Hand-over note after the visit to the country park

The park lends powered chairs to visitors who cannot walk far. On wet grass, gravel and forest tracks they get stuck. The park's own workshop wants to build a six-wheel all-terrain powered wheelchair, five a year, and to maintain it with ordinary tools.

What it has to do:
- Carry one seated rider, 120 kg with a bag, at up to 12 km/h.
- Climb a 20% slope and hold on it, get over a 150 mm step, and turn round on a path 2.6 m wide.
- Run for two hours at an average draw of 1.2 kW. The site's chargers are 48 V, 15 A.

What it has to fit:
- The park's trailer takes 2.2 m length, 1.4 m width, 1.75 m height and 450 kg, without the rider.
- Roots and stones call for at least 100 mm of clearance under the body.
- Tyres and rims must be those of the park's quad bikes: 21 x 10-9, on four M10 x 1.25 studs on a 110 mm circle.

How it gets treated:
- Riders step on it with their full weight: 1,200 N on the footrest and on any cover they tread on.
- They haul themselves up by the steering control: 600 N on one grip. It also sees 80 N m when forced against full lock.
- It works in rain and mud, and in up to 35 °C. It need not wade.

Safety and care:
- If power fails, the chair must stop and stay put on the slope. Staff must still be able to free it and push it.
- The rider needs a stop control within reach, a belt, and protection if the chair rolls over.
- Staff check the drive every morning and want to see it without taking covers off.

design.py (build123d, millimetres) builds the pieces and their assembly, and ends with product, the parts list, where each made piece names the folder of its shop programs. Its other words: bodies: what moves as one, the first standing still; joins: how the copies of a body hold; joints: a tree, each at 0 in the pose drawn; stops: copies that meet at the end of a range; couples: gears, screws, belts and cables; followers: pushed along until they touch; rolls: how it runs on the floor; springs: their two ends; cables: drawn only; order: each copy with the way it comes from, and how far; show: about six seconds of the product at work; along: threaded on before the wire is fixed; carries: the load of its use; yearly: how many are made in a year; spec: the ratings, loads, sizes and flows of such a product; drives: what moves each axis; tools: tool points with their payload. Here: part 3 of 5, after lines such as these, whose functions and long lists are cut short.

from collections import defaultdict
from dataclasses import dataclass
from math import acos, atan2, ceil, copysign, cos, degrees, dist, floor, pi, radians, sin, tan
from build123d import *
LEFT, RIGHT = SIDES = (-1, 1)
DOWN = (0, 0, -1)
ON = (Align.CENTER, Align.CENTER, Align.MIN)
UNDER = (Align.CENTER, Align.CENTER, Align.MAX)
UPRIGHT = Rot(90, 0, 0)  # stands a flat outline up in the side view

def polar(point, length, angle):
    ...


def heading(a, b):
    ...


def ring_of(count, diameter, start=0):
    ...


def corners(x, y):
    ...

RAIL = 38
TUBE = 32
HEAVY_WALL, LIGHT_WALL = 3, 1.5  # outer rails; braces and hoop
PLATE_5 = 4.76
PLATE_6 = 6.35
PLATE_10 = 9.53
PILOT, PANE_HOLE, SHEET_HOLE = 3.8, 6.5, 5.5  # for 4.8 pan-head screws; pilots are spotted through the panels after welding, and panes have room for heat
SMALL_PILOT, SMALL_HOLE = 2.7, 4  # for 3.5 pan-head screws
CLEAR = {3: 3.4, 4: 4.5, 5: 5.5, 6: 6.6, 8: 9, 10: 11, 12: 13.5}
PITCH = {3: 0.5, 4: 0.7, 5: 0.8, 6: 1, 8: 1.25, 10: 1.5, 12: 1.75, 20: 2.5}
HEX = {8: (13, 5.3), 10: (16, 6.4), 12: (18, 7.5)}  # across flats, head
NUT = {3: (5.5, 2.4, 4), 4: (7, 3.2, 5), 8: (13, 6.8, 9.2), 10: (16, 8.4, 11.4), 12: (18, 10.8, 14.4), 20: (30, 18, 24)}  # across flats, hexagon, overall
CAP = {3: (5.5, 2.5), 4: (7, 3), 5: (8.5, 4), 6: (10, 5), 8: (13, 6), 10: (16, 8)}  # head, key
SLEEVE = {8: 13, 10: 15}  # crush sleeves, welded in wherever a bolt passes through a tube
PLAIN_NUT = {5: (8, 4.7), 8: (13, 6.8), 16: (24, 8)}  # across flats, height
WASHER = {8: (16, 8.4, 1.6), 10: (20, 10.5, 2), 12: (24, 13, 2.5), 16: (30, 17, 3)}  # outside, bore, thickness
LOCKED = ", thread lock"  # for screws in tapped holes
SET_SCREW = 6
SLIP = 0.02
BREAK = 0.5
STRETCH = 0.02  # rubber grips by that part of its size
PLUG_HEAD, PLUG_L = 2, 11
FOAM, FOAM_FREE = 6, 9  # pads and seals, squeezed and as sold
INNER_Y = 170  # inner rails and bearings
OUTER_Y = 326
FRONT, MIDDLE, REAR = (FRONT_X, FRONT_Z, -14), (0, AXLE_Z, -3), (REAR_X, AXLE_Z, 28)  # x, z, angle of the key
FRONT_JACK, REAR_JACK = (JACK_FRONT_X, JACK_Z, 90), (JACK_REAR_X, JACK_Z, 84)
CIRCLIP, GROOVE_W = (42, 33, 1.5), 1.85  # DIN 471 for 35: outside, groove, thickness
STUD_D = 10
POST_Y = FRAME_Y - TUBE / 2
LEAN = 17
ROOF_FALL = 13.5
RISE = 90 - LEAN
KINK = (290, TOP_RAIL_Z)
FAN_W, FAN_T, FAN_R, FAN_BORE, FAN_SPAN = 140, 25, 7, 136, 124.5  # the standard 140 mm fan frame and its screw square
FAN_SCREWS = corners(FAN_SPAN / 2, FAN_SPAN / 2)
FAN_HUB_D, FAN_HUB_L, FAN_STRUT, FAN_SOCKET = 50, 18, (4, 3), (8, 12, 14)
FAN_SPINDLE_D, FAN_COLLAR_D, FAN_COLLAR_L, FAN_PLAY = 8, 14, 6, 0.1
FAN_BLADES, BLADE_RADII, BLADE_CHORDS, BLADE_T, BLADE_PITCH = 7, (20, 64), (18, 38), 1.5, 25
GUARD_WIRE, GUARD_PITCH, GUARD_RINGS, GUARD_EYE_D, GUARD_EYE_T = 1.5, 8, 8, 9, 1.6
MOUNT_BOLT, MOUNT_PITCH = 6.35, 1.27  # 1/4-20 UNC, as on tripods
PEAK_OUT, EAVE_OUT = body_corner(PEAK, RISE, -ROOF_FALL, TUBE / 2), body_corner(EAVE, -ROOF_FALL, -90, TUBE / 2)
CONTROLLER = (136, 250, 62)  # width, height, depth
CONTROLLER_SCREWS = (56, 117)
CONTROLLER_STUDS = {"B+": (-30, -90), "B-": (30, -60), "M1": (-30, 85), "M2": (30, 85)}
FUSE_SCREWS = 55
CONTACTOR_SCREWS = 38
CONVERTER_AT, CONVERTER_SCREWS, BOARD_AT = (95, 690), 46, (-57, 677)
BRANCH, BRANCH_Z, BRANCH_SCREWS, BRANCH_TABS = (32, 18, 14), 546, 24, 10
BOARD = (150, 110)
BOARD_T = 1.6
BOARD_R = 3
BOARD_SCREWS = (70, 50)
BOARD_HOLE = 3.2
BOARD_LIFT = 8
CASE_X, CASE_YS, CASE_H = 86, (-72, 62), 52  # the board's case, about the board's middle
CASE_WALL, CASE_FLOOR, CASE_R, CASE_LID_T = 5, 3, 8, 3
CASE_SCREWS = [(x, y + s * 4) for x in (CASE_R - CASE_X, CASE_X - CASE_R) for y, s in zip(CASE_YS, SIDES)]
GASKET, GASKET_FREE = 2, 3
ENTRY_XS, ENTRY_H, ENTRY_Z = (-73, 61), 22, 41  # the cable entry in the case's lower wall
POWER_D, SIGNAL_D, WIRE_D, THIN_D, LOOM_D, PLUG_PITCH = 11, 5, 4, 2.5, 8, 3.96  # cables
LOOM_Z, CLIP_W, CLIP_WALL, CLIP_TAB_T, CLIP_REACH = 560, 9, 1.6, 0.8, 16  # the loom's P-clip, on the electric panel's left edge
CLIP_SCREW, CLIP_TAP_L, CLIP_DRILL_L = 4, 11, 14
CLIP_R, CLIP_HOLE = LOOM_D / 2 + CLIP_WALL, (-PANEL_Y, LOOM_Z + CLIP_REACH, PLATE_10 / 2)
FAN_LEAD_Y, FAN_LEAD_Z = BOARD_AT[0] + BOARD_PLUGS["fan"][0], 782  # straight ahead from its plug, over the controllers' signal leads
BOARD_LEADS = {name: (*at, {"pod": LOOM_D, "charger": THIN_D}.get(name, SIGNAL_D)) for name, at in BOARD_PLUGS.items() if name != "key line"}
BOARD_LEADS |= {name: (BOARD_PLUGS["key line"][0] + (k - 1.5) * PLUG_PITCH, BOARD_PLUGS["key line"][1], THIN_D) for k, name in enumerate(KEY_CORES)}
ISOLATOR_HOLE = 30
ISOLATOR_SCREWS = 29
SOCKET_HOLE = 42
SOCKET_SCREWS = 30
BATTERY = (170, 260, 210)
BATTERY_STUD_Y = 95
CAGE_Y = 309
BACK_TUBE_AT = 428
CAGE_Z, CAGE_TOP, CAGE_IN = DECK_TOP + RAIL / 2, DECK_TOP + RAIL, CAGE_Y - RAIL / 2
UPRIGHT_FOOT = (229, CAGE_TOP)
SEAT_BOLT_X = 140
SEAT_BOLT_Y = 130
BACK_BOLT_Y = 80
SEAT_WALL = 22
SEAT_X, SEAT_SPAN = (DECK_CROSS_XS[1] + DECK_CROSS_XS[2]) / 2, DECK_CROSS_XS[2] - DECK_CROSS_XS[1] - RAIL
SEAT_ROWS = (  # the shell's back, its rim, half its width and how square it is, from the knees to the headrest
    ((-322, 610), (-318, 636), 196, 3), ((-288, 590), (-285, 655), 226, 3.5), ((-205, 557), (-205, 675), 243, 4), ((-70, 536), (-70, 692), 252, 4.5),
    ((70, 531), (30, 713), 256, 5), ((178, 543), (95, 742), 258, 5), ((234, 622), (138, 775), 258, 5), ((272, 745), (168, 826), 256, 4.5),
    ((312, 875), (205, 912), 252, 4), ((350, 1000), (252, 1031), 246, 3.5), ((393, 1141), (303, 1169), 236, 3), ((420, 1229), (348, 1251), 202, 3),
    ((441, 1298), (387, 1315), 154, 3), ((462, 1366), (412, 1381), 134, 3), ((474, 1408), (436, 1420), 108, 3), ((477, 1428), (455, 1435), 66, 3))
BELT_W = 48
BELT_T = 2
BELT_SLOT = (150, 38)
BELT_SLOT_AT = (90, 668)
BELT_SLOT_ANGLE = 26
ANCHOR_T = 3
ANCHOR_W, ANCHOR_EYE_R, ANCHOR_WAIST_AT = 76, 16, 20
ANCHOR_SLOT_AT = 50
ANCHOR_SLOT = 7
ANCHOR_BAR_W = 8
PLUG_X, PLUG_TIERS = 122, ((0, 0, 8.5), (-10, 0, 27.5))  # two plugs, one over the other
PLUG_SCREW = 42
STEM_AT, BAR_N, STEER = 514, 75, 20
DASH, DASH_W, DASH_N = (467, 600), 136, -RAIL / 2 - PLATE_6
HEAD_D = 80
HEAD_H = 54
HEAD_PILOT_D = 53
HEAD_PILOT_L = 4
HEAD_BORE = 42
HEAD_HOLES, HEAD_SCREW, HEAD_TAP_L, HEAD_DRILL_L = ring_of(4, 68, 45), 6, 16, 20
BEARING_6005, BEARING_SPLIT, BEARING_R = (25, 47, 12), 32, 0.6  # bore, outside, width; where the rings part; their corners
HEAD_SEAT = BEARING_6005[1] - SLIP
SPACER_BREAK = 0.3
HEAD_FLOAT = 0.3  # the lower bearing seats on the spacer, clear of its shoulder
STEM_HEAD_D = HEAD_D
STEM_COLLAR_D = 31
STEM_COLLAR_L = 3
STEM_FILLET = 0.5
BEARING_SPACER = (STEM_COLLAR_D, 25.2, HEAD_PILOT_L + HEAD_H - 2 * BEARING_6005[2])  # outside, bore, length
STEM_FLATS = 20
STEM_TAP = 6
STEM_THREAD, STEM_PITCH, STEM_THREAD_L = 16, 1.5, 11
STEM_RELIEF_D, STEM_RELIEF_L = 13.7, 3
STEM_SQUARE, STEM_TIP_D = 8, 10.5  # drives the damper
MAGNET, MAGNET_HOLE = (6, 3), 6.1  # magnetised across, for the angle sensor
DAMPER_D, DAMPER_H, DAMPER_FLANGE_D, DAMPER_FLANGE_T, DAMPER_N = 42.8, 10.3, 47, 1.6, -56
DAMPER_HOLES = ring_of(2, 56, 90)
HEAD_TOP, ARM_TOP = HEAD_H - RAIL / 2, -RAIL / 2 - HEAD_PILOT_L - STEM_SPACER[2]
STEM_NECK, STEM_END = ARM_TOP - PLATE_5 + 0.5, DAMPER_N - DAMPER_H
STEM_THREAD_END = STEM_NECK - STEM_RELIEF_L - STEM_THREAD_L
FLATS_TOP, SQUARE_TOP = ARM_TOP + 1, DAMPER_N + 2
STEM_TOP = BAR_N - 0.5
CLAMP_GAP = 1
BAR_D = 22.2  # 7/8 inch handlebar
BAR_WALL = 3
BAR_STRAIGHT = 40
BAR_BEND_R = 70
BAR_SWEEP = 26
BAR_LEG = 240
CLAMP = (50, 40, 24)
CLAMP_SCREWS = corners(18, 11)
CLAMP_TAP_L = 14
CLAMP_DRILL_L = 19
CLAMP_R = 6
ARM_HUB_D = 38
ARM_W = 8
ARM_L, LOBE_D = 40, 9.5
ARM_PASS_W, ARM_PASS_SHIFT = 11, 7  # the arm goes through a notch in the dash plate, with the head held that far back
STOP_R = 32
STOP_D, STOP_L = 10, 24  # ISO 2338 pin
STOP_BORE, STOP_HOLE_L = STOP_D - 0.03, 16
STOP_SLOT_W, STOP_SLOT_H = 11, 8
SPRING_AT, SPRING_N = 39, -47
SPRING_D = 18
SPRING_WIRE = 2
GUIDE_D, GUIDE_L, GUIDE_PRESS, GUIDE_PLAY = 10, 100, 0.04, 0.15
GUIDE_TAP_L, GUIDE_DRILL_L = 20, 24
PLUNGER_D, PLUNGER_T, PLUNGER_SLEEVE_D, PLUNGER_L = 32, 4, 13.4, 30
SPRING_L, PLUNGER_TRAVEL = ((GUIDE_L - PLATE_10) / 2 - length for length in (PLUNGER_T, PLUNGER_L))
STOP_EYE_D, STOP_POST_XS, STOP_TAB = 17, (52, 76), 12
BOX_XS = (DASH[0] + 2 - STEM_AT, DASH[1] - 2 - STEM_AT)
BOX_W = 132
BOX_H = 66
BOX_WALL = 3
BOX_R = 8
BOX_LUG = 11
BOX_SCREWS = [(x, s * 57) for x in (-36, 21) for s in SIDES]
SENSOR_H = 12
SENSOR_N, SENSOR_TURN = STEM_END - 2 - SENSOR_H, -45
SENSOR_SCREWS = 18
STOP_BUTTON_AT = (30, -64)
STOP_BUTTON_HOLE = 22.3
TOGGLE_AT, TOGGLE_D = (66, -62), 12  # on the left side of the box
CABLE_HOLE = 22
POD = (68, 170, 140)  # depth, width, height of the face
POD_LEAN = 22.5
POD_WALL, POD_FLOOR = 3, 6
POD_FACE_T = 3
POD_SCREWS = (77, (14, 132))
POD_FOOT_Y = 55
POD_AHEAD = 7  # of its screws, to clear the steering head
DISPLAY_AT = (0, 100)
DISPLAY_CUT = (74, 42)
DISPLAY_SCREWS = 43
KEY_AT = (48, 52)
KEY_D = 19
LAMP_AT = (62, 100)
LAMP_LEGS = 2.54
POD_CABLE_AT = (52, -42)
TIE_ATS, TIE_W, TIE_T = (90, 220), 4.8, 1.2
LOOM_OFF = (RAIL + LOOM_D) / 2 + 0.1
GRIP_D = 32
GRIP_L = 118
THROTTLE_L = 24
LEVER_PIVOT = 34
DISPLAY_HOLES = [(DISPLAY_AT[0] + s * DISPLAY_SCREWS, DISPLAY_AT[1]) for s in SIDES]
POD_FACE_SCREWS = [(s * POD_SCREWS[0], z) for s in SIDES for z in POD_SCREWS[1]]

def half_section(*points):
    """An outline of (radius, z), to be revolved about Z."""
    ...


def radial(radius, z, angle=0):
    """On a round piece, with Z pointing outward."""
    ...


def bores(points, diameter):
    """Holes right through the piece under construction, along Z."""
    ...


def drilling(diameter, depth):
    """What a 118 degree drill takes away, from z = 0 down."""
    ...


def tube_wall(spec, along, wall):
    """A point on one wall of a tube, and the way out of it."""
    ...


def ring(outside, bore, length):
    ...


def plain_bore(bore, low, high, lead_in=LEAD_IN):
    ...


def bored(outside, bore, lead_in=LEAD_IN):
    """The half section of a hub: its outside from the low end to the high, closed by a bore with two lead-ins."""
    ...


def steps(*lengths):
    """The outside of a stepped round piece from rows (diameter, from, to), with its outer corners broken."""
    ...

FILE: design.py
def make_lug_nut():
    with BuildPart() as part:
        Cylinder(10.5, 4, align=ON)
        with BuildSketch():
            RegularPolygon(7, 6, major_radius=False)
        extrude(amount=20)
        with Locations((0, 0, 20)):
            Sphere(6.8)
        Cylinder(STUD_D / 2, 19, align=ON, mode=Mode.SUBTRACT)
    return part.part


# ================================================================ Electrics: z = 0 is the face that each is screwed to
def make_battery():
    length, width, height = BATTERY
    with BuildPart() as part:
        with BuildSketch():
            RectangleRounded(length, width, 8)
        extrude(amount=height)
        chamfer(part.edges().group_by(Axis.Z)[0], 3)
        with Locations(*[(0, s * BATTERY_STUD_Y, height) for s in SIDES]):
            Cylinder(10, 5, align=ON)
            Cylinder(3, 18, align=ON)  # M6 terminals
    return part.part


def make_foam_pad(length, width):
    with BuildPart() as part:
        Box(length, width, FOAM_FREE, align=ON)
    return part.part


def make_controller():
    width, height, depth = CONTROLLER
    with BuildPart() as part:
        Box(width, height - 4, 6, align=ON)
        with BuildSketch():
            RectangleRounded(width - 4, height - 32, 10)
        extrude(amount=depth)
        with Locations(*[(0, y, depth) for y in range(-30, 61, 15)]):
            Box(width, 6, 10, mode=Mode.SUBTRACT)
        with Locations(*[(x, y, depth) for x, y in CONTROLLER_STUDS.values()]):
            Cylinder(9, 3, align=ON)
            Cylinder(4, 16, align=ON)
        with Locations((0, height / 2 - 16, 30)):
            Box(26, 16, 14)  # signal socket
        bores(corners(*CONTROLLER_SCREWS), CLEAR[5])
    return part.part


def footed(size, span, foot=4):
    """The body of a unit that two screws hold by its ears."""
    with BuildPart() as part:
        with BuildSketch():
            RectangleRounded(size[0], size[1], 4)
        extrude(amount=size[2])
        with BuildSketch():
            SlotCenterToCenter(2 * span, 18)
        extrude(amount=foot)
        bores([(s * span, 0) for s in SIDES], CLEAR[5])
    return part.part


def make_fuse():
    with BuildPart() as part:
        add(footed((94, 34, 16), FUSE_SCREWS))
        with Locations((0, 0, 16)):
            Box(36, 22, 12, align=ON)
            Box(80, 18, 2, align=ON)
        with Locations(*[(s * 31, 0, 16) for s in SIDES]):
            Cylinder(4, 16, align=ON)
    return part.part


def make_branch_unit():
    """A fuse holder or a cased resistor, with two 6.3 tabs on top."""
    with BuildPart() as part:
        add(footed(BRANCH, BRANCH_SCREWS))
        with Locations(*[(s * BRANCH_TABS, 0, BRANCH[2]) for s in SIDES]):
            Box(6.3, 6.3, 8, align=ON)
    return part.part


def make_contactor():
    with BuildPart() as part:
        add(footed((60, 84, 50), CONTACTOR_SCREWS))
        with Locations(*[Pos(s * 18, -42, 22) * UPRIGHT for s in SIDES]):
            Cylinder(4, 16, align=ON)
        with Locations((0, 42, 30)):
            Box(14, 14, 8)  # coil socket
    return part.part


def make_converter():
    with BuildPart() as part:
        add(footed((74, 74, 32), CONVERTER_SCREWS))
        with Locations(*[(x, 0, 32) for x in range(-28, 29, 8)]):
            Box(4, 80, 12, mode=Mode.SUBTRACT)
        with Locations(*[(-20, s * 37, 14) for s in SIDES]):
            Box(16, 12, 10)  # sockets in and out
    return part.part


def make_mixer_board():
    with BuildPart() as part:
        with BuildSketch():
            RectangleRounded(*BOARD, BOARD_R)
        extrude(amount=BOARD_T)
        bores(corners(*BOARD_SCREWS), BOARD_HOLE)
    return part.part


def case_outline(inset=0):
    with BuildSketch() as outline:
        with Locations((0, sum(CASE_YS) / 2)):
            RectangleRounded(2 * (CASE_X - inset), CASE_YS[1] - CASE_YS[0] - 2 * inset, CASE_R - inset)
    return outline.sketch


def case_lugs():
    with BuildSketch() as lugs:
        with Locations(*CASE_SCREWS):
            SlotCenterToCenter(4, 9, rotation=90)
    return lugs.sketch

def make_board_case():
    """Keeps rain, mud and chain oil off the board. Its lugs stand proud of its rim, and set the gasket's squeeze.."""
    with BuildPart() as part:
        extrude(case_outline() + case_lugs(), amount=CASE_H)
        extrude(case_lugs() - case_outline(), amount=CASE_H + GASKET)
        extrude(Pos(0, 0, CASE_FLOOR) * case_outline(CASE_WALL), amount=CASE_H, mode=Mode.SUBTRACT)
        with Locations(*corners(*BOARD_SCREWS)):
            Cylinder(4, BOARD_LIFT, align=ON)
        bores(corners(*BOARD_SCREWS), CLEAR[3])
        with Locations((sum(ENTRY_XS) / 2, CASE_YS[0], CASE_H)):
            Box(ENTRY_XS[1] - ENTRY_XS[0], 2 * CASE_WALL, ENTRY_H, align=UNDER, mode=Mode.SUBTRACT)
        with Locations(*[(x, y, CASE_H + GASKET) for x, y in CASE_SCREWS]):
            Hole(SMALL_PILOT / 2, 10)
    return part.part


def make_case_lid():
    with BuildPart() as part:
        with BuildSketch():
            with Locations((0, sum(CASE_YS) / 2)):
                RectangleRounded(2 * CASE_X, CASE_YS[1] - CASE_YS[0] + 22, CASE_R)
        extrude(amount=CASE_LID_T)
        bores(CASE_SCREWS, SMALL_HOLE)
    return part.part


def make_case_gasket():
    with BuildPart() as part:
        extrude(case_outline(BREAK) - case_outline(CASE_WALL), amount=GASKET_FREE)
    return part.part


def make_cable_entry():  # slit down to each hole, so that the leads go in with their plugs on
    with BuildPart() as part:
        with Locations((sum(ENTRY_XS) / 2, CASE_YS[0] + CASE_WALL / 2, CASE_H)):
            Box(ENTRY_XS[1] - ENTRY_XS[0], CASE_WALL, ENTRY_H, align=UNDER)
        for x, _, diameter in BOARD_LEADS.values():
            with Locations(Pos(x, CASE_YS[0], ENTRY_Z) * UPRIGHT):
                Cylinder(diameter / 2, 3 * CASE_WALL, mode=Mode.SUBTRACT)
    return part.part


def make_loom_clip():
    """Holds the loom off the left motor chain and the panel's edge. The origin is under its screw, and the loom runs along Y.."""
    with BuildPart() as part:
        with BuildSketch():
            with Locations((-CLIP_REACH, 0)):
                Rectangle(CLIP_REACH, CLIP_W, align=(Align.MIN, Align.CENTER))
            Circle(CLIP_W / 2)
        extrude(amount=CLIP_TAB_T)
        with BuildSketch(Plane.XZ):
            with Locations((-CLIP_REACH, CLIP_R)):
                Circle(CLIP_R)
                Circle(LOOM_D / 2, mode=Mode.SUBTRACT)
        extrude(amount=CLIP_W / 2, both=True)
        Hole(CLEAR[CLIP_SCREW] / 2)
    return part.part


def make_fan_frame():
    """z = 0 is the outlet, whose struts carry the motor.."""
    with BuildPart() as part:
        with BuildSketch():
            RectangleRounded(FAN_W, FAN_W, FAN_R)
            Circle(FAN_BORE / 2, mode=Mode.SUBTRACT)
        extrude(amount=FAN_T)
        bores(FAN_SCREWS, CLEAR[4])
        with PolarLocations(0, 2, 45, 180):
            Box(FAN_W, *FAN_STRUT, align=ON)
        Cylinder(FAN_HUB_D / 2, FAN_STRUT[1], align=ON)
        Cylinder(FAN_SPINDLE_D / 2, FAN_T / 2, align=ON)
        with Locations((0, 0, FAN_T / 2)):
            Cylinder(FAN_COLLAR_D / 2, FAN_COLLAR_L)
        with Locations((FAN_W / 2, -FAN_LEAD_Y, FAN_T)):
            Box(*FAN_SOCKET, align=(Align.MIN, Align.CENTER, Align.MAX))  # keyed socket
    return part.part


def make_fan_impeller():
    edge = [(r, chord / 2) for r, chord in zip(BLADE_RADII, BLADE_CHORDS)]
    with BuildPart() as part:
        with BuildSketch(*[Plane(Pos(0, 0, FAN_T / 2) * Rot(0, 0, 360 * k / FAN_BLADES) * Rot(BLADE_PITCH, 0, 0)) for k in range(FAN_BLADES)]):
            Polygon(*[(r, -y) for r, y in edge], *edge[::-1], align=None)
        extrude(amount=BLADE_T / 2, both=True)
        with Locations((0, 0, FAN_T / 2)):
            Cylinder(FAN_HUB_D / 2, FAN_HUB_L)
            Cylinder((FAN_COLLAR_D + FAN_PLAY) / 2, FAN_COLLAR_L + FAN_PLAY, mode=Mode.SUBTRACT)
            Cylinder((FAN_SPINDLE_D + FAN_PLAY) / 2, FAN_T, align=UNDER, mode=Mode.SUBTRACT)
    return part.part


def make_fan_guard():
    with BuildPart() as part:
        with Locations(*FAN_SCREWS):
            Cylinder(GUARD_EYE_D / 2, GUARD_EYE_T, align=ON)
        with Locations((0, 0, GUARD_EYE_T / 2)), PolarLocations(0, 2, 45, 180):
            Cylinder(GUARD_WIRE / 2, dist(FAN_SCREWS[0], FAN_SCREWS[-1]), rotation=(0, 90, 0))
        with Locations((0, 0, GUARD_EYE_T + GUARD_WIRE / 4)):
            for k in range(GUARD_RINGS):
                Torus(FAN_BORE / 2 - k * GUARD_PITCH, GUARD_WIRE / 2)
        bores(FAN_SCREWS, CLEAR[4])
    return part.part


def make_isolator():
    """Behind the switch plate, with its spindle through it."""
    with BuildPart() as part:
        with BuildSketch():
            RectangleRounded(66, 72, 6)
        extrude(amount=-80)
        Cylinder(ISOLATOR_HOLE / 2 - 0.5, 12, align=ON)
        with Locations((0, 0, 12)):
            Cylinder(5, 24, align=ON)
        with Locations(*[(s * 20, 0, -80) for s in SIDES]):
            Cylinder(4, 16, align=UNDER)
        with Locations(*[(0, s * ISOLATOR_SCREWS) for s in SIDES]):
            Hole(2.5, 12)
    return part.part


def make_isolator_knob():
    with BuildPart() as part:
        revolve(half_section((5, 0), (12, 0), (12, 8), (33, 12), (34, 20), (28, 28), (11, 31), (10, 29), (0, 29), (0, 18), (5, 18)), Axis.Z)
    return part.part


def make_charge_socket():
    with BuildPart() as part:
        revolve(half_section((0, -34), (SOCKET_HOLE / 2 - 0.5, -34), (SOCKET_HOLE / 2 - 0.5, 0), (25, 0), (25, 20), (20, 20), (20, 4), (16, 4), (16, 16), (0, 16)), Axis.Z)
        with BuildSketch():
            SlotCenterToCenter(2 * SOCKET_SCREWS, 14, rotation=90)
        extrude(amount=3)
        with Locations(*[(x, y, 16) for x, y in ring_of(3, 18)]):
            Hole(2, 12)  # the live contacts lie sunk in the insulator
        bores([(0, s * SOCKET_SCREWS) for s in SIDES], CLEAR[5])
    return part.part


def make_loom_socket():
    """A twin socket: stop loop and key line below, signals above."""
    with BuildPart() as part:
        Box(50, 14, 3, align=(Align.MIN, Align.CENTER, Align.MIN))
        Box(20, 10, 20, align=(Align.MIN, Align.CENTER, Align.MIN))
        with Locations(*PLUG_TIERS):
            Box(32, 24, 17, align=(Align.MIN, Align.CENTER, Align.CENTER))
            Box(24, 18, 12, mode=Mode.SUBTRACT)
        bores([(PLUG_SCREW, 0)], SHEET_HOLE)
    return part.part


def make_loom_plug():
    with BuildPart() as part:
        Box(24, 18, 12)
        Box(22, 22, 15, align=(Align.MAX, Align.CENTER, Align.CENTER))
    return part.part


# ================================================================ Seat and belt
CAGE_PLANE = Plane((UPRIGHT_FOOT[0], 0, CAGE_TOP), x_dir=(0, 1, 0), z_dir=(cos(radians(LEAN)), 0, -sin(radians(LEAN))))
SEAT_BOLTS = [(SEAT_X + i * SEAT_BOLT_X, s * SEAT_BOLT_Y, CAGE_TOP) for i in SIDES for s in SIDES]
BACK_BOLTS = [Location(CAGE_PLANE) * Pos(s * BACK_BOLT_Y, BACK_TUBE_AT, -RAIL / 2) for s in SIDES]


def seat_section(back, rim, half, power):
    """A U with a rolled rim, in the plane across the seat from its back to its rim."""
    depth = dist(back, rim)
    wall = min(SEAT_WALL, 0.5 * depth)
    top = depth - wall / 2

    def spot(y, h):
        x, z = polar(back, h, heading(back, rim))
        return Vector(x, y, z)

    def skin(inset):
        turns = [radians(a) for a in (0, 2, 8, 20, 38, 58, 76, 86)]
        right = [((half - inset) * cos(a) ** (2 / power), top - (top - inset) * sin(a) ** (2 / power)) for a in turns]
        points = [spot(y, h) for y, h in right] + [spot(0, inset)] + [spot(-y, h) for y, h in right[::-1]]
        return Edge.make_spline(points, parameters=list(range(len(points))))

    rolls = [Edge.make_three_point_arc(spot(s * half, top), spot(s * (half - wall / 2), depth), spot(s * (half - wall), top)) for s in SIDES]
    return Wire([skin(0), rolls[0], skin(wall), rolls[1]])


def make_seat():
    with BuildPart() as part:
        add(Solid.make_loft([seat_section(*row) for row in SEAT_ROWS]))
        for bolts, height in ((SEAT_BOLTS[:2], 40), (SEAT_BOLTS[2:], 23)):
            with Locations(*bolts):
                Cone(17, 22, height, align=ON)
        with Locations(*BACK_BOLTS):
            Cone(22, 17, 21, align=UNDER)
            Cylinder(4, 19, align=UNDER, mode=Mode.SUBTRACT)
        with Locations(*SEAT_BOLTS):
            Cylinder(4, 19, align=ON, mode=Mode.SUBTRACT)
        with BuildSketch(Plane.XZ):
            with Locations(BELT_SLOT_AT):
                RectangleRounded(*BELT_SLOT, 16, rotation=BELT_SLOT_ANGLE)
        extrude(amount=CAGE_IN, both=True, mode=Mode.SUBTRACT)
        with BuildSketch(CAGE_PLANE):
            with Locations(*[(s * 65, 690) for s in SIDES]):
                RectangleRounded(64, 34, 14)  # for a shoulder harness
        extrude(amount=-90, mode=Mode.SUBTRACT)
    return part.part


BELT_OUT = CAGE_Y + RAIL / 2 + ANCHOR_T
ANCHOR_BAR = ANCHOR_SLOT_AT + (ANCHOR_SLOT + ANCHOR_BAR_W) / 2
BELT_PATH = [(ANCHOR_BAR, BELT_OUT + BELT_T / 2), (ANCHOR_BAR + 16, BELT_OUT + BELT_T / 2), (184, 274), (188, 218), (330, 110), (330, 0)]
BUCKLE = (16, 76, 58)


def make_lap_belt():
    """X runs from the anchor bolts over the lap, Y across the seat."""
    with BuildPart() as part:
        with BuildSketch():
            with BuildLine():
                FilletPolyline(*BELT_PATH[:-1], *[(x, -y) for x, y in BELT_PATH[-2::-1]], radius=16)
                offset(amount=BELT_T / 2, kind=Kind.INTERSECTION)
            make_face()
        extrude(amount=BELT_W / 2, both=True)
        with Locations(BELT_PATH[-1]):
            Box(*BUCKLE)
        with BuildSketch():
            with Locations(*[(ANCHOR_BAR, s * (BELT_OUT - ANCHOR_T / 2)) for s in SIDES]):
                RectangleRounded(ANCHOR_BAR_W + 2 * BELT_T, ANCHOR_T + 2 * BELT_T, BELT_T)
                Rectangle(ANCHOR_BAR_W, ANCHOR_T, mode=Mode.SUBTRACT)  # sewn loops round the anchors
        extrude(amount=BELT_W / 2, both=True)
    return part.part


def make_belt_anchor():
    with BuildPart() as part:
        with BuildSketch() as outline:
            edge = [(-ANCHOR_EYE_R, ANCHOR_EYE_R), (ANCHOR_WAIST_AT, ANCHOR_EYE_R), (ANCHOR_SLOT_AT - 12, ANCHOR_W / 2), (ANCHOR_BAR + ANCHOR_BAR_W / 2, ANCHOR_W / 2)]
            Polygon(*[(x, -y) for x, y in edge], *edge[::-1], align=None)
            for (x, _), radius in zip(edge, (ANCHOR_EYE_R - 1, 25, 16, 10)):
                fillet(outline.vertices().filter_by_position(Axis.X, x - 0.01, x + 0.01), radius)
            with Locations((ANCHOR_SLOT_AT, 0)):
                SlotOverall(BELT_W + 8, ANCHOR_SLOT, rotation=90, mode=Mode.SUBTRACT)
        extrude(amount=ANCHOR_T)
        Hole(CLEAR[10] / 2)
    return part.part


# ================================================================ Steering: Z is the stem's axis, X points forward, Y to the left
def make_dash_plate():
    with BuildPart() as part:
        with BuildSketch():
            with Locations((sum(DASH) / 2 - STEM_AT, 0)):
                RectangleRounded(DASH[1] - DASH[0], DASH_W, BOX_R + 2)
            with Locations((sum(STOP_POST_XS) / 2, 0)):
                Rectangle(STOP_TAB + 0.3, PLATE_10 + 0.3, mode=Mode.SUBTRACT)  # places the centre stop for welding
            SlotCenterPoint(((ARM_L - ARM_PASS_SHIFT) / 2, 0), (0, 0), ARM_PASS_W, mode=Mode.SUBTRACT)
        extrude(amount=PLATE_6)
        bores([(0, 0)], HEAD_PILOT_D + 0.3)
        bores(HEAD_HOLES, CLEAR[HEAD_SCREW])
        bores(BOX_SCREWS, 4)
    return part.part


def make_centre_stop():
    """Hangs from the dash plate, and reaches back under the arm. X points forward, Y up the stem.."""
    (back, front), low = STOP_POST_XS, SPRING_N - STOP_EYE_D / 2
    with BuildPart() as part:
        with BuildSketch() as outline:
            Polygon((SPRING_AT, low), (front - STOP_TAB, low), (front, DASH_N), (back, DASH_N), (back, low + STOP_EYE_D), (SPRING_AT, low + STOP_EYE_D), align=None)
            fillet(outline.vertices().sort_by_distance((back, low + STOP_EYE_D))[0], 3)
            with Locations((SPRING_AT, SPRING_N)):
                Circle(STOP_EYE_D / 2)
            with Locations(((back + front) / 2, DASH_N)):
                Rectangle(STOP_TAB, 2 * (PLATE_6 - 1))
        extrude(amount=PLATE_10)
        bores([(SPRING_AT, SPRING_N)], GUIDE_D)
    return part.part


GUIDE_RUN, GUIDE_LAND = (GUIDE_D - GUIDE_PLAY) / 2, (GUIDE_D + GUIDE_PRESS) / 2
GUIDE_HALF = [(GUIDE_RUN - BREAK, GUIDE_L / 2), (GUIDE_RUN, GUIDE_L / 2 - BREAK), (GUIDE_RUN, PLATE_10 / 2 - BREAK), (GUIDE_LAND, PLATE_10 / 2 - 2 * BREAK)]
PLUNGER_OUTSIDE = [(PLUNGER_D / 2 - BREAK, 0), (PLUNGER_D / 2, BREAK), (PLUNGER_D / 2, PLUNGER_T - BREAK), (PLUNGER_D / 2 - BREAK, PLUNGER_T),
                   (PLUNGER_SLEEVE_D / 2, PLUNGER_T), (PLUNGER_SLEEVE_D / 2, PLUNGER_L - BREAK), (PLUNGER_SLEEVE_D / 2 - BREAK, PLUNGER_L)]


def make_guide_rod():  # its middle is pressed into the centre stop, and a screw in each end draws a spring down
    with BuildPart() as part:
        revolve(half_section((0, GUIDE_L / 2), *GUIDE_HALF, *[(r, -z) for r, z in GUIDE_HALF[::-1]], (0, -GUIDE_L / 2)), Axis.Z)
        with Locations(*[turn * Pos(0, 0, GUIDE_L / 2) for turn in (Pos(), Rot(180, 0, 0))]):
            Hole(STEM_TAP / 2, GUIDE_TAP_L)
            add(drilling(STEM_TAP - PITCH[STEM_TAP], GUIDE_DRILL_L), mode=Mode.SUBTRACT)
    return part.part


def make_plunger():
    with BuildPart() as part:
        revolve(bored(PLUNGER_OUTSIDE, GUIDE_D, BREAK), Axis.Z)
    return part.part


HEAD_OUTSIDE = steps((HEAD_PILOT_D, -HEAD_PILOT_L, 0), (HEAD_D, 0, HEAD_H))

HEAD_MOUTHS, HEAD_STEPS = plain_bore(HEAD_SEAT, -HEAD_PILOT_L, HEAD_H, BREAK), (BEARING_6005[2] + HEAD_FLOAT - HEAD_PILOT_L, HEAD_H - BEARING_6005[2])
HEAD_INSIDE = [*HEAD_MOUTHS[:2], (HEAD_SEAT / 2, HEAD_STEPS[0]), *((HEAD_BORE / 2, z) for z in HEAD_STEPS), (HEAD_SEAT / 2, HEAD_STEPS[1]), *HEAD_MOUTHS[2:]]


def stop_slot():
    """The stop pin meets its two ends at full lock."""
    half = STEER - degrees((STOP_SLOT_W - STOP_D) / 2 / STOP_R)
    with BuildSketch(Plane.XY.offset(HEAD_H)) as slot:
        SlotArc(Edge.make_three_point_arc(*(polar((0, 0), STOP_R, angle) for angle in (-half, 0, half))), STOP_SLOT_W)
    return slot.sketch


def make_steering_head():  # 47 N7 seats for two 6005 bearings
    with BuildPart() as part:
        revolve(half_section(*HEAD_OUTSIDE, *HEAD_INSIDE[::-1]), Axis.Z)
        with Locations(*[Pos(x, y) * Rot(180, 0, 0) for x, y in HEAD_HOLES]):
            Hole(HEAD_SCREW / 2, HEAD_TAP_L)
            add(drilling(HEAD_SCREW - PITCH[HEAD_SCREW], HEAD_DRILL_L), mode=Mode.SUBTRACT)
        extrude(stop_slot(), amount=STOP_SLOT_H, dir=DOWN, mode=Mode.SUBTRACT)
    return part.part


def make_bearing_spacer():  # carries the stem nut's clamping force from one inner ring to the other
    with BuildPart() as part:
        add(ring(*BEARING_SPACER))
        chamfer(part.edges().filter_by(GeomType.CIRCLE), SPACER_BREAK)
    return part.part


STEM_OUTSIDE = steps((STEM_TIP_D, STEM_END, STEM_THREAD_END), (STEM_THREAD, STEM_THREAD_END, STEM_NECK), (BEARING_6005[0] - SLIP, STEM_NECK, HEAD_TOP),
                     (STEM_COLLAR_D, HEAD_TOP, HEAD_TOP + STEM_COLLAR_L), (STEM_HEAD_D, HEAD_TOP + STEM_COLLAR_L, STEM_TOP))


def bearing_ring(outside, bore):
    with BuildPart() as part:
        add(ring(outside, bore, BEARING_6005[2]))
        chamfer(part.edges().filter_by(GeomType.CIRCLE), BEARING_R)
    return part.part


def make_stem():
    relief, thread = STEM_RELIEF_D / 2, STEM_THREAD / 2
    with BuildPart() as part:
        revolve(half_section((0, STEM_END), *STEM_OUTSIDE, (0, STEM_TOP)), Axis.Z)
        fillet(part.edges().filter_by(GeomType.CIRCLE).filter_by_position(Axis.Z, HEAD_TOP - 0.1, HEAD_TOP + 0.1).sort_by(SortBy.RADIUS)[0], STEM_FILLET)
        revolve(half_section((relief, STEM_NECK - STEM_RELIEF_L), (thread, STEM_NECK - STEM_RELIEF_L), (thread, STEM_NECK), (relief, STEM_NECK)), Axis.Z, mode=Mode.SUBTRACT)
        with Locations((0, 0, BAR_N)):
            Cylinder(BAR_D / 2, 2 * STEM_HEAD_D, rotation=(90, 0, 0), mode=Mode.SUBTRACT)
        with Locations(*[(0, s * (STEM_FLATS / 2 + 5), FLATS_TOP) for s in SIDES]):
            Box(BEARING_6005[0], 10, 10, align=UNDER, mode=Mode.SUBTRACT)
        with BuildSketch(Plane.XY.offset(STEM_END)):
            Circle(STEM_TIP_D)
            Rectangle(STEM_SQUARE - 3 * SLIP, STEM_SQUARE - 3 * SLIP, mode=Mode.SUBTRACT)
        extrude(amount=SQUARE_TOP - STEM_END, mode=Mode.SUBTRACT)
        with Locations(*[(x, y, STEM_TOP) for x, y in CLAMP_SCREWS]):
            Hole(STEM_TAP / 2, CLAMP_TAP_L)
            add(drilling(STEM_TAP - PITCH[STEM_TAP], CLAMP_DRILL_L), mode=Mode.SUBTRACT)
        with Locations(Pos(0, 0, STEM_END) * Rot(180, 0, 0)):
            add(drilling(MAGNET_HOLE, MAGNET[1]), mode=Mode.SUBTRACT)
        with Locations(Pos(STOP_R, 0, HEAD_TOP + STEM_COLLAR_L) * Rot(180, 0, 0)):
            add(drilling(STOP_BORE, STOP_HOLE_L), mode=Mode.SUBTRACT)
    return part.part


def make_bar_clamp():  # z = 0 is the bar's axis; the gap under the cap lets the screws squeeze the bar
    with BuildPart() as part:
        with BuildSketch(Plane.XY.offset(CLAMP_GAP / 2)):
            RectangleRounded(CLAMP[0], CLAMP[1], CLAMP_R)
        extrude(amount=CLAMP[2])
        Cylinder(BAR_D / 2, 2 * CLAMP[1], rotation=(90, 0, 0), mode=Mode.SUBTRACT)
        bores(CLAMP_SCREWS, CLEAR[6])
    return part.part


BAR_KNEE = BAR_STRAIGHT + BAR_BEND_R * tan(radians(BAR_SWEEP / 2))
BAR_TIP = polar((0, BAR_KNEE), BAR_KNEE - BAR_STRAIGHT + BAR_LEG, 90 + BAR_SWEEP)


def make_handlebar():
    with BuildPart() as part:
        with BuildLine() as path:
            FilletPolyline(BAR_TIP, (0, BAR_KNEE), (0, -BAR_KNEE), (BAR_TIP[0], -BAR_TIP[1]), radius=BAR_BEND_R)
        with BuildSketch(Plane(BAR_TIP, z_dir=polar((0, 0), 1, BAR_SWEEP - 90))):
            Circle(BAR_D / 2)
            Circle(BAR_D / 2 - BAR_WALL, mode=Mode.SUBTRACT)
        sweep(path=path.wire())
    return part.part


def make_centring_arm():  # its lobe lies between the two plungers
    with BuildPart() as part:
        with BuildSketch():
            Circle(ARM_HUB_D / 2)
            Rectangle(ARM_L, ARM_W, align=(Align.MIN, Align.CENTER))
            with Locations((ARM_L, 0)):
                Circle(LOBE_D / 2)
        extrude(amount=PLATE_5)
        with BuildSketch():
            Circle(BEARING_6005[0] / 2 + 0.15)
            Rectangle(ARM_HUB_D, STEM_FLATS + 0.25, mode=Mode.INTERSECT)
        extrude(amount=PLATE_5, mode=Mode.SUBTRACT)
    return part.part


def make_centring_spring():
    return ring(SPRING_D, SPRING_D - 2 * SPRING_WIRE, SPRING_L)


def make_damper_case():
    """z = 0 is the top of its flange.."""
    with BuildPart() as part:
        with BuildSketch():
            Circle(DAMPER_FLANGE_D / 2)
            SlotCenterPoint((0, 0), DAMPER_HOLES[0], 9)
        extrude(amount=-DAMPER_FLANGE_T)
        Cylinder(DAMPER_D / 2, DAMPER_H, align=UNDER)
        Hole(7.05)
        with Locations((0, 0, -DAMPER_H / 2)):
            Cylinder(18.05, 3.1, mode=Mode.SUBTRACT)
        bores(DAMPER_HOLES, CLEAR[4])
    return part.part


def make_damper_rotor():
    with BuildPart() as part:
        Cylinder(7, DAMPER_H, align=UNDER)
        with Locations((0, 0, -DAMPER_H / 2)):
            Cylinder(18, 3)
        Box(STEM_SQUARE, STEM_SQUARE, DAMPER_H, align=UNDER, mode=Mode.SUBTRACT)
    return part.part


TOGGLE_PLACE = Pos(TOGGLE_AT[0], BOX_W / 2 - BOX_WALL, TOGGLE_AT[1]) * Rot(-90, 0, 0)  # on the wall's inside, Z outward
SENSOR_PLACE = Pos(0, 0, SENSOR_N) * Rot(0, 0, SENSOR_TURN)


def make_steering_box():
    """Hangs under the dash plate, covers the springs, and holds the damper, the angle sensor, the direction switch and the stop button."""
    length, middle, floor_z = BOX_XS[1] - BOX_XS[0], sum(BOX_XS) / 2, DASH_N - BOX_H
    with BuildPart() as part:
        with BuildSketch(Plane.XY.offset(DASH_N)):
            with Locations((middle, 0)):
                RectangleRounded(length, BOX_W, BOX_R)
        extrude(amount=-BOX_H)
        with BuildSketch(Plane.XY.offset(DASH_N)):
            with Locations((middle, 0)):
                RectangleRounded(length - 2 * BOX_WALL, BOX_W - 2 * BOX_WALL, BOX_R - BOX_WALL)
            with Locations(*BOX_SCREWS):
                Circle(7.5, mode=Mode.SUBTRACT)
        extrude(amount=BOX_WALL - BOX_H, mode=Mode.SUBTRACT)
        with BuildSketch(Plane.XY.offset(floor_z)):
            SlotCenterToCenter(2 * SENSOR_SCREWS, 12, rotation=SENSOR_TURN)
        extrude(amount=SENSOR_N - floor_z)
        with Locations(*[SENSOR_PLACE * Pos(s * SENSOR_SCREWS, 0) for s in SIDES]):
            Hole(SMALL_PILOT / 2, 9)
        with BuildSketch(Plane.XY.offset(floor_z)):
            for x, y in DAMPER_HOLES:
                SlotCenterPoint((x + 8, y), (x, y), 10)  # pillars for the damper
        extrude(amount=DAMPER_N - DAMPER_FLANGE_T - floor_z)
        with Locations(*[(x, y, DAMPER_N - DAMPER_FLANGE_T) for x, y in DAMPER_HOLES]):
            Hole(SMALL_PILOT / 2, 10)
        with Locations(*[(x, y, DASH_N - BOX_LUG) for x, y in BOX_SCREWS]):
            Cylinder(CLEAR[4] / 2, BOX_LUG, align=ON, mode=Mode.SUBTRACT)
            Cylinder(4.8, BOX_H, align=UNDER, mode=Mode.SUBTRACT)
        for y, diameter in ((STOP_BUTTON_AT[0], STOP_BUTTON_HOLE), (-STOP_BUTTON_AT[0], CABLE_HOLE)):
            with Locations(Pos(BOX_XS[0], y, STOP_BUTTON_AT[1]) * Rot(0, 90, 0)):
                Cylinder(diameter / 2, 2 * BOX_WALL + 2, mode=Mode.SUBTRACT)
        with Locations(TOGGLE_PLACE):
            Cylinder(TOGGLE_D / 2 + 0.15, 2 * BOX_WALL + 2, mode=Mode.SUBTRACT)
    return part.part


def make_angle_sensor():
    with BuildPart() as part:
        Cylinder(12, SENSOR_H, align=ON)
        with BuildSketch():
            SlotCenterToCenter(2 * SENSOR_SCREWS, 11)
        extrude(amount=2)
        with Locations((0, -14, 6)):
            Box(10, 10, 7)  # socket
        bores([(s * SENSOR_SCREWS, 0) for s in SIDES], SMALL_HOLE)
    return part.part


def make_stop_button():  # for a 22.3 panel hole
    with BuildPart() as part:
        revolve(half_section((0, -30), (9, -30), (9, -14), (11, -14), (11, 0), (14, 0), (14, 8), (8, 8), (8, 16), (15, 18), (15, 25), (10, 29), (0, 30)), Axis.Z)
    return part.part


def make_direction_switch():  # for a 12 mm panel hole
    with BuildPart() as part:
        Box(16, 28, 20, align=UNDER)
        revolve(half_section((0, 0), (TOGGLE_D / 2, 0), (TOGGLE_D / 2, 11), (2, 11), (3, 25), (2, 27), (0, 27)), Axis.Z)
    return part.part


def make_cable_tie():
    """Round a strut and the loom beside it."""
    with BuildPart() as part:
        with BuildSketch() as bundle:
            RectangleRounded(RAIL, RAIL, LIGHT_WALL)
            with Locations((0, -LOOM_OFF)):
                Circle(LOOM_D / 2 + 0.1)
            make_hull()
            inside = bundle.sketch_local
            offset(amount=TIE_T)
            add(inside, mode=Mode.SUBTRACT)
        extrude(amount=TIE_W / 2, both=True)
    return part.part


def make_switch_nut(thread):
    with BuildPart() as part:
        with BuildSketch():
            RegularPolygon(thread / 2 + 2.5, 6, major_radius=False)
        extrude(amount=4)
        Hole(thread / 2)
    return part.part


POD_SLOPE = POD[0] * tan(radians(POD_LEAN))
POD_FOOT = Pos(0, POD_SLOPE / 2, -POD[0] / 2) * Rot(-90 + POD_LEAN, 0, 0) * Pos(0, -POD_AHEAD)  # between the screws in its sloping floor, Z into the pod


def make_pod():
    """X runs across, Y up the face, Z toward the rider; z = 0 is the open side."""
    depth, width, height = POD
    lift = POD_FLOOR / cos(radians(POD_LEAN))
    with BuildPart() as part:
        with BuildSketch(Plane.YZ):
            Polygon((0, 0), (POD_SLOPE, -depth), (height, -depth), (height, 0), align=None)
        extrude(amount=width / 2, both=True)
        chamfer(part.edges().group_by(Axis.Z)[0].filter_by(Axis.Y), 2)
        with BuildSketch(Plane.YZ):
            Polygon((lift, 0), (lift + (depth - POD_WALL) * tan(radians(POD_LEAN)), POD_WALL - depth), (height - POD_WALL, POD_WALL - depth),
                    (height - POD_WALL, 0), align=None)
        extrude(amount=width / 2 - POD_WALL, both=True, mode=Mode.SUBTRACT)
        for x, y in POD_FACE_SCREWS:
            with Locations((x * (1 + 1 / POD_SCREWS[0]), y, 0)):
                Box(12, 12, depth - 1 if y > height / 2 else 14, align=UNDER)
        with Locations(*POD_FACE_SCREWS):
            Hole(SMALL_PILOT / 2, 10)
        with Locations(*[POD_FOOT * Pos(s * POD_FOOT_Y, 0) for s in SIDES]):
            Cylinder(SHEET_HOLE / 2, 2 * POD_FLOOR + 2, mode=Mode.SUBTRACT)
        with Locations((0, *POD_CABLE_AT)):
            Cylinder(CABLE_HOLE / 2, width, rotation=(0, 90, 0), mode=Mode.SUBTRACT)
    return part.part


def make_pod_face():
    with BuildPart() as part:
        with BuildSketch():
            with Locations((0, 2)):
                RectangleRounded(POD[1], POD[2] - 2, 2, align=(Align.CENTER, Align.MIN))
            with Locations(DISPLAY_AT):
                Rectangle(*DISPLAY_CUT, mode=Mode.SUBTRACT)
        extrude(amount=POD_FACE_T)
        bores(POD_FACE_SCREWS, SMALL_HOLE)
        bores(DISPLAY_HOLES, CLEAR[3])
        bores([KEY_AT], KEY_D + 0.3)
        bores([LAMP_AT], 5.1)
    return part.part


def make_display():
    with BuildPart() as part:
        Box(2 * DISPLAY_SCREWS + 10, DISPLAY_CUT[1] + 10, 3, align=ON)
        Box(DISPLAY_CUT[0] - 1, DISPLAY_CUT[1] - 1, 18, align=UNDER)
        with Locations((0, 0, 3)):
            Box(DISPLAY_CUT[0] - 6, DISPLAY_CUT[1] - 4, 2, mode=Mode.SUBTRACT)
        bores([(s * DISPLAY_SCREWS, 0) for s in SIDES], CLEAR[3])
    return part.part


def make_key_switch():
    with BuildPart() as part:
        revolve(half_section((0, -32), (7.5, -32), (7.5, -14), (KEY_D / 2, -14), (KEY_D / 2, 0), (11.5, 0), (11.5, 2), (9, 4), (0, 4)), Axis.Z)
        with Locations((0, 0, 4)):
            Box(2, 8, 2, mode=Mode.SUBTRACT)
    return part.part


def make_lamp():
    with BuildPart() as part:
        revolve(half_section((0, 0), (2.9, 0), (2.9, 1), (2.5, 1), (2.5, 6.1), (0, 6.1)), Axis.Z)
        with Locations((0, 0, 6.1)):
            Sphere(2.5)
        with GridLocations(1, LAMP_LEGS, 1, 2):
            Box(0.5, 0.5, 4, align=UNDER)
    return part.part


def make_grip():
    """z = 0 is the bar's end, and Z points outward."""
    r, bar = GRIP_D / 2, BAR_D / 2 * (1 - 1.5 * STRETCH)
    with BuildPart() as part:
        revolve(half_section((0, 0), (0, 4), (r - 2, 4), (r, 2), (r, 5 - GRIP_L), (r + 6, 4 - GRIP_L), (r + 6, -GRIP_L), (bar, -GRIP_L), (bar, 0)), Axis.Z)
    return part.part


def make_twist_grip():
    r, bar = GRIP_D / 2, BAR_D / 2 + 0.2
    with BuildPart() as part:
        revolve(half_section((0, 1), (0, 4), (r - 2, 4), (r, 2), (r, 5 - GRIP_L), (r + 6, 4 - GRIP_L), (r + 6, 0.2 - GRIP_L), (14, 0.2 - GRIP_L), (14, -GRIP_L - 4),
                             (18, -GRIP_L - 4), (18, -GRIP_L - 8), (bar, -GRIP_L - 8), (bar, 1)), Axis.Z)
    return part.part

def make_throttle_body():
    with BuildPart() as part:
        revolve(half_section((14.1, -GRIP_L), (25, -GRIP_L), (25, -GRIP_L - THROTTLE_L), (BAR_D / 2, -GRIP_L - THROTTLE_L), (BAR_D / 2, -GRIP_L - 8.1),
                             (18.1, -GRIP_L - 8.1), (18.1, -GRIP_L - 3.9), (14.1, -GRIP_L - 3.9)), Axis.Z)
        with Locations(radial(0, 8 - GRIP_L - THROTTLE_L, 90)):
            Cylinder(SET_SCREW / 2, 30, align=ON, mode=Mode.SUBTRACT)
    return part.part


def make_lever_perch():
    """On the bar, with X forward and Z outward."""
    with BuildPart() as part:
        Cylinder(BAR_D / 2 + 6, 18)
        with BuildSketch(Plane.XZ):
            SlotCenterPoint((LEVER_PIVOT / 2 + 4, 0), (LEVER_PIVOT, 0), 18)
        extrude(amount=8, both=True)
        with Locations((LEVER_PIVOT + 2, 0, 0)):
            Box(26, 7.2, 30, mode=Mode.SUBTRACT)
        with Locations((LEVER_PIVOT, 0, 0)):
            Cylinder(2.5, 16, rotation=(90, 0, 0))
        Hole(BAR_D / 2)
        with Locations(radial(0, 0, 180)):
            Cylinder(SET_SCREW / 2, 30, align=ON, mode=Mode.SUBTRACT)
    return part.part


def make_brake_lever():
    tip = (LEVER_PIVOT + 44, 135)
    with BuildPart() as part:
        with BuildSketch(Plane.XZ):
            with Locations((LEVER_PIVOT, 0)):
                Circle(8)
            Polygon((LEVER_PIVOT, -6), (LEVER_PIVOT + 26, 8), (LEVER_PIVOT + 32, 60), (tip[0] + 3, tip[1]), (tip[0] - 4, tip[1]), (LEVER_PIVOT + 23, 60),
                    (LEVER_PIVOT + 15, 20), (LEVER_PIVOT, 6), align=None)
        extrude(amount=3.5, both=True)
        with Locations((tip[0], 0, tip[1])):
            Sphere(8.5)
        with Locations((LEVER_PIVOT, 0, 0)):
            Cylinder(2.55, 10, rotation=(90, 0, 0), mode=Mode.SUBTRACT)
    return part.part


# ================================================================ Standard parts
def make_hex_bolt(d, length):
    with BuildPart() as part:
        with BuildSketch():
            RegularPolygon(HEX[d][0] / 2, 6, major_radius=False)
        extrude(amount=HEX[d][1])
        Cylinder(d / 2, length, align=UNDER)
    return part.part


def make_cap_screw(d, length):
    with BuildPart() as part:
        Cylinder(CAP[d][0] / 2, d, align=ON)
        Cylinder(d / 2, length, align=UNDER)
        with BuildSketch(Plane.XY.offset(d)):
            RegularPolygon(CAP[d][1] / 2, 6, major_radius=False)
        extrude(amount=-d / 2, mode=Mode.SUBTRACT)
    return part.part


def make_mount_screw():
    with BuildPart() as part:
        with BuildSketch():
            RegularPolygon(5.55, 6, major_radius=False)
        extrude(amount=4)
        Cylinder(MOUNT_BOLT / 2, 15.9, align=UNDER)
    return part.part


def make_pan_screw(d, length):
    with BuildPart() as part:
        revolve(half_section((0, -length), (0.5, -length), (d / 2, 0.8 * d - length), (d / 2, 0), (0.95 * d, 0), (0.95 * d, 0.48 * d), (0.63 * d, 0.83 * d),
                             (0, 0.83 * d)), Axis.Z)
    return part.part


def make_lock_nut(d):
    flats, hexagon, height = NUT[d]
    with BuildPart() as part:
        with BuildSketch():
            RegularPolygon(flats / 2, 6, major_radius=False)
        extrude(amount=hexagon)
        Cylinder(0.46 * flats, height, align=ON)
        Hole(d / 2)
    return part.part


def make_plain_nut(d):
    with BuildPart() as part:
        with BuildSketch():
            RegularPolygon(PLAIN_NUT[d][0] / 2, 6, major_radius=False)
        extrude(amount=PLAIN_NUT[d][1])
        Hole(d / 2)
    return part.part


def make_circlip():
    outside, groove, thickness = CIRCLIP
    with BuildPart() as part:
        add(ring(outside, groove, thickness))
        Box(outside, 4, 3 * thickness, align=(Align.MIN, Align.CENTER, Align.CENTER), mode=Mode.SUBTRACT)
        bores([polar((0, 0), (outside + groove) / 4, s * 14) for s in SIDES], 2.5)
    return part.part


def make_rod(d, length, align=UNDER):
    with BuildPart() as part:
        Cylinder(d / 2, length, align=align)
    return part.part


# ================================================================ Where each copy goes, in the order of assembly
PLACES = defaultdict(list)
BODIES = defaultdict(list, frame=[])
JOINS = []
ORDER = []
JOINTS = []
COUPLES = []
SIDE_NAME = {LEFT: "left", RIGHT: "right"}
FLIP = Rot(180, 0, 0)
SET_M6 = f"Set screw M{SET_SCREW}{LOCKED}"


def numbers(vector):
    return [round(v, 4) for v in vector]


def spot(place, x=0, y=0, z=0):
    return numbers((place * Pos(x, y, z)).position)


def way(place, x=0, y=0, z=1):
    return numbers((place * Pos(x, y, z)).position - place.position)


def facing(point, out, along=None):
    return Location(Plane(point, x_dir=along, z_dir=out))


def on(place, points, z=0, flip=False):
    """Places on one face of a piece, pointing along its Z or against it."""
    return [place * Pos(*point, z) * (FLIP if flip else Pos()) for point in points]


def on_shaft(side, axis, y):
    """On a shaft, with Z pointing outward and X at the key's angle."""
    x, z, turn = axis
    return Pos(x, side * y, z) * Rot(-90 * side, 0, 0) * Rot(0, 0, -side * turn)


def in_side(spec, ys):
    return [Pos(0, y, 0) * UPRIGHT * spec.place for y in ys]


def standing(spec, xs, y):
    return [Pos(x, s * y, 0) * UPRIGHT * spec.place for x in xs for s in SIDES]


def named(piece, places, body=None):
    names = [f"{piece}-{len(PLACES[piece]) + k + 1}" for k in range(len(places))]
    PLACES[piece] += places
    if body:
        BODIES[body] += names
    return names


def fit(steps, piece, places, come=None, travel=60, body=None, **more):
    """Adds copies and their step. They come from that direction, or else each along its own Z."""
    names, by_way = named(piece, places, body), defaultdict(list)
    for name, place in zip(names, places):
        by_way[tuple(come or way(place))].append(name)
    steps += [{"put": some, **(more or {"from": list(direction), "travel": travel})} for direction, some in by_way.items()]
    return names


def fit_unit(steps, place, come, travel, *parts):
    """Adds the parts (piece, body) of one bought unit in one step."""
    names = [named(piece, [place], body)[0] for piece, body in parts]
    steps.append({"put": names, "from": list(come), "travel": travel})
    return names


def fit_group(steps, name, own, come=None, travel=0, **more):
    steps += [{"group": name, "steps": own}, {"put": [f"@{name}"], **(more or {"from": list(come), "travel": travel})}]


def bolt_through(steps, bolt, nut, places, grip, travel=100, nut_travel=22, aside=None, washer=None):
    """aside: a further move, where bolts and nuts come in from the side. washer: the size of those under head and nut, on slots."""
    lift = WASHER[washer][2] if washer else 0
    for face in places:
        for piece, seat, run in ((bolt, face, travel), (nut, face * Pos(0, 0, -grip) * FLIP, nut_travel)):
            for name, place, out in [(f"Washer M{washer}", seat, run + lift)] * bool(washer) + [(piece, seat * Pos(0, 0, lift), run)]:
                fit(steps, name, [place], travel=out, **({"path": [way(place, z=out), list(aside)]} if aside else {}))


def join(kind, these, those):
    """Pairs two lists of copies; the shorter one is repeated."""
    JOINS.extend([these[k % len(these)], those[k % len(those)], kind] for k in range(max(len(these), len(those))))


def fit_tube(steps, piece, spec, places, come):
    """Adds copies of a tube, each with its crush sleeves."""
    names = fit(steps, piece, places, come)
    length, bolts = spec.section[0], {outside: bolt for bolt, outside in SLEEVE.items()}
    for name, place in zip(names, places):
        for along, diameter, walls in spec.holes:
            if diameter in bolts:
                point, out = tube_wall(spec, along, walls[0])
                kind = f"{'Short' if length == TUBE else 'Long'} M{bolts[diameter]} sleeve"
                join("weld", fit(steps, kind, [place * facing(point - out * length, out)], travel=length + 5), [name])
    return names


def plug_ends(steps, names, spec, *ends):
    """ends: 0 for the tube's start, 1 for its end."""
    for name in names:
        piece, number = name.rsplit("-", 1)
        places = [PLACES[piece][int(number) - 1] * Pos(end * spec.length, 0) * Rot(0, 180 * end - 90, 0) for end in ends]
        join("press", fit(steps, f"Tube plug {spec.section[0]}x{spec.section[2]}", places, travel=PLUG_L + 4), [name])


def hinge(name, place, parent="frame", axis=(0, 1, 0), **more):
    JOINTS.append({"name": name, "type": "hinge", "on": parent, "moves": name, "at": spot(place), "axis": list(axis), **more})


# ---- Welded chassis: MIG fillets and butt welds, dressed flush under panels and round sleeves, then powder coat
AXLES = {"front wheel": FRONT, "middle wheel": MIDDLE, "rear wheel": REAR}
JACKS = {"front jackshaft": FRONT_JACK, "rear jackshaft": REAR_JACK}
BEARING_YS, POST_YS = (-OUTER_Y, -INNER_Y, INNER_Y, OUTER_Y), (-POST_Y, POST_Y)
ROOF = Pos(PEAK_OUT[0], 0, PEAK_OUT[1]) * Rot(0, ROOF_FALL, 0)
BULKHEAD = Pos(KINK[0], 0, KINK[1]) * Rot(0, -RISE, 0) * Pos(0, 0, TUBE / 2)


def crosswise(x):
    """The plane across the chair at x: X to the right, Y up, Z to the rear."""
    return Location(Plane.YZ.offset(x))
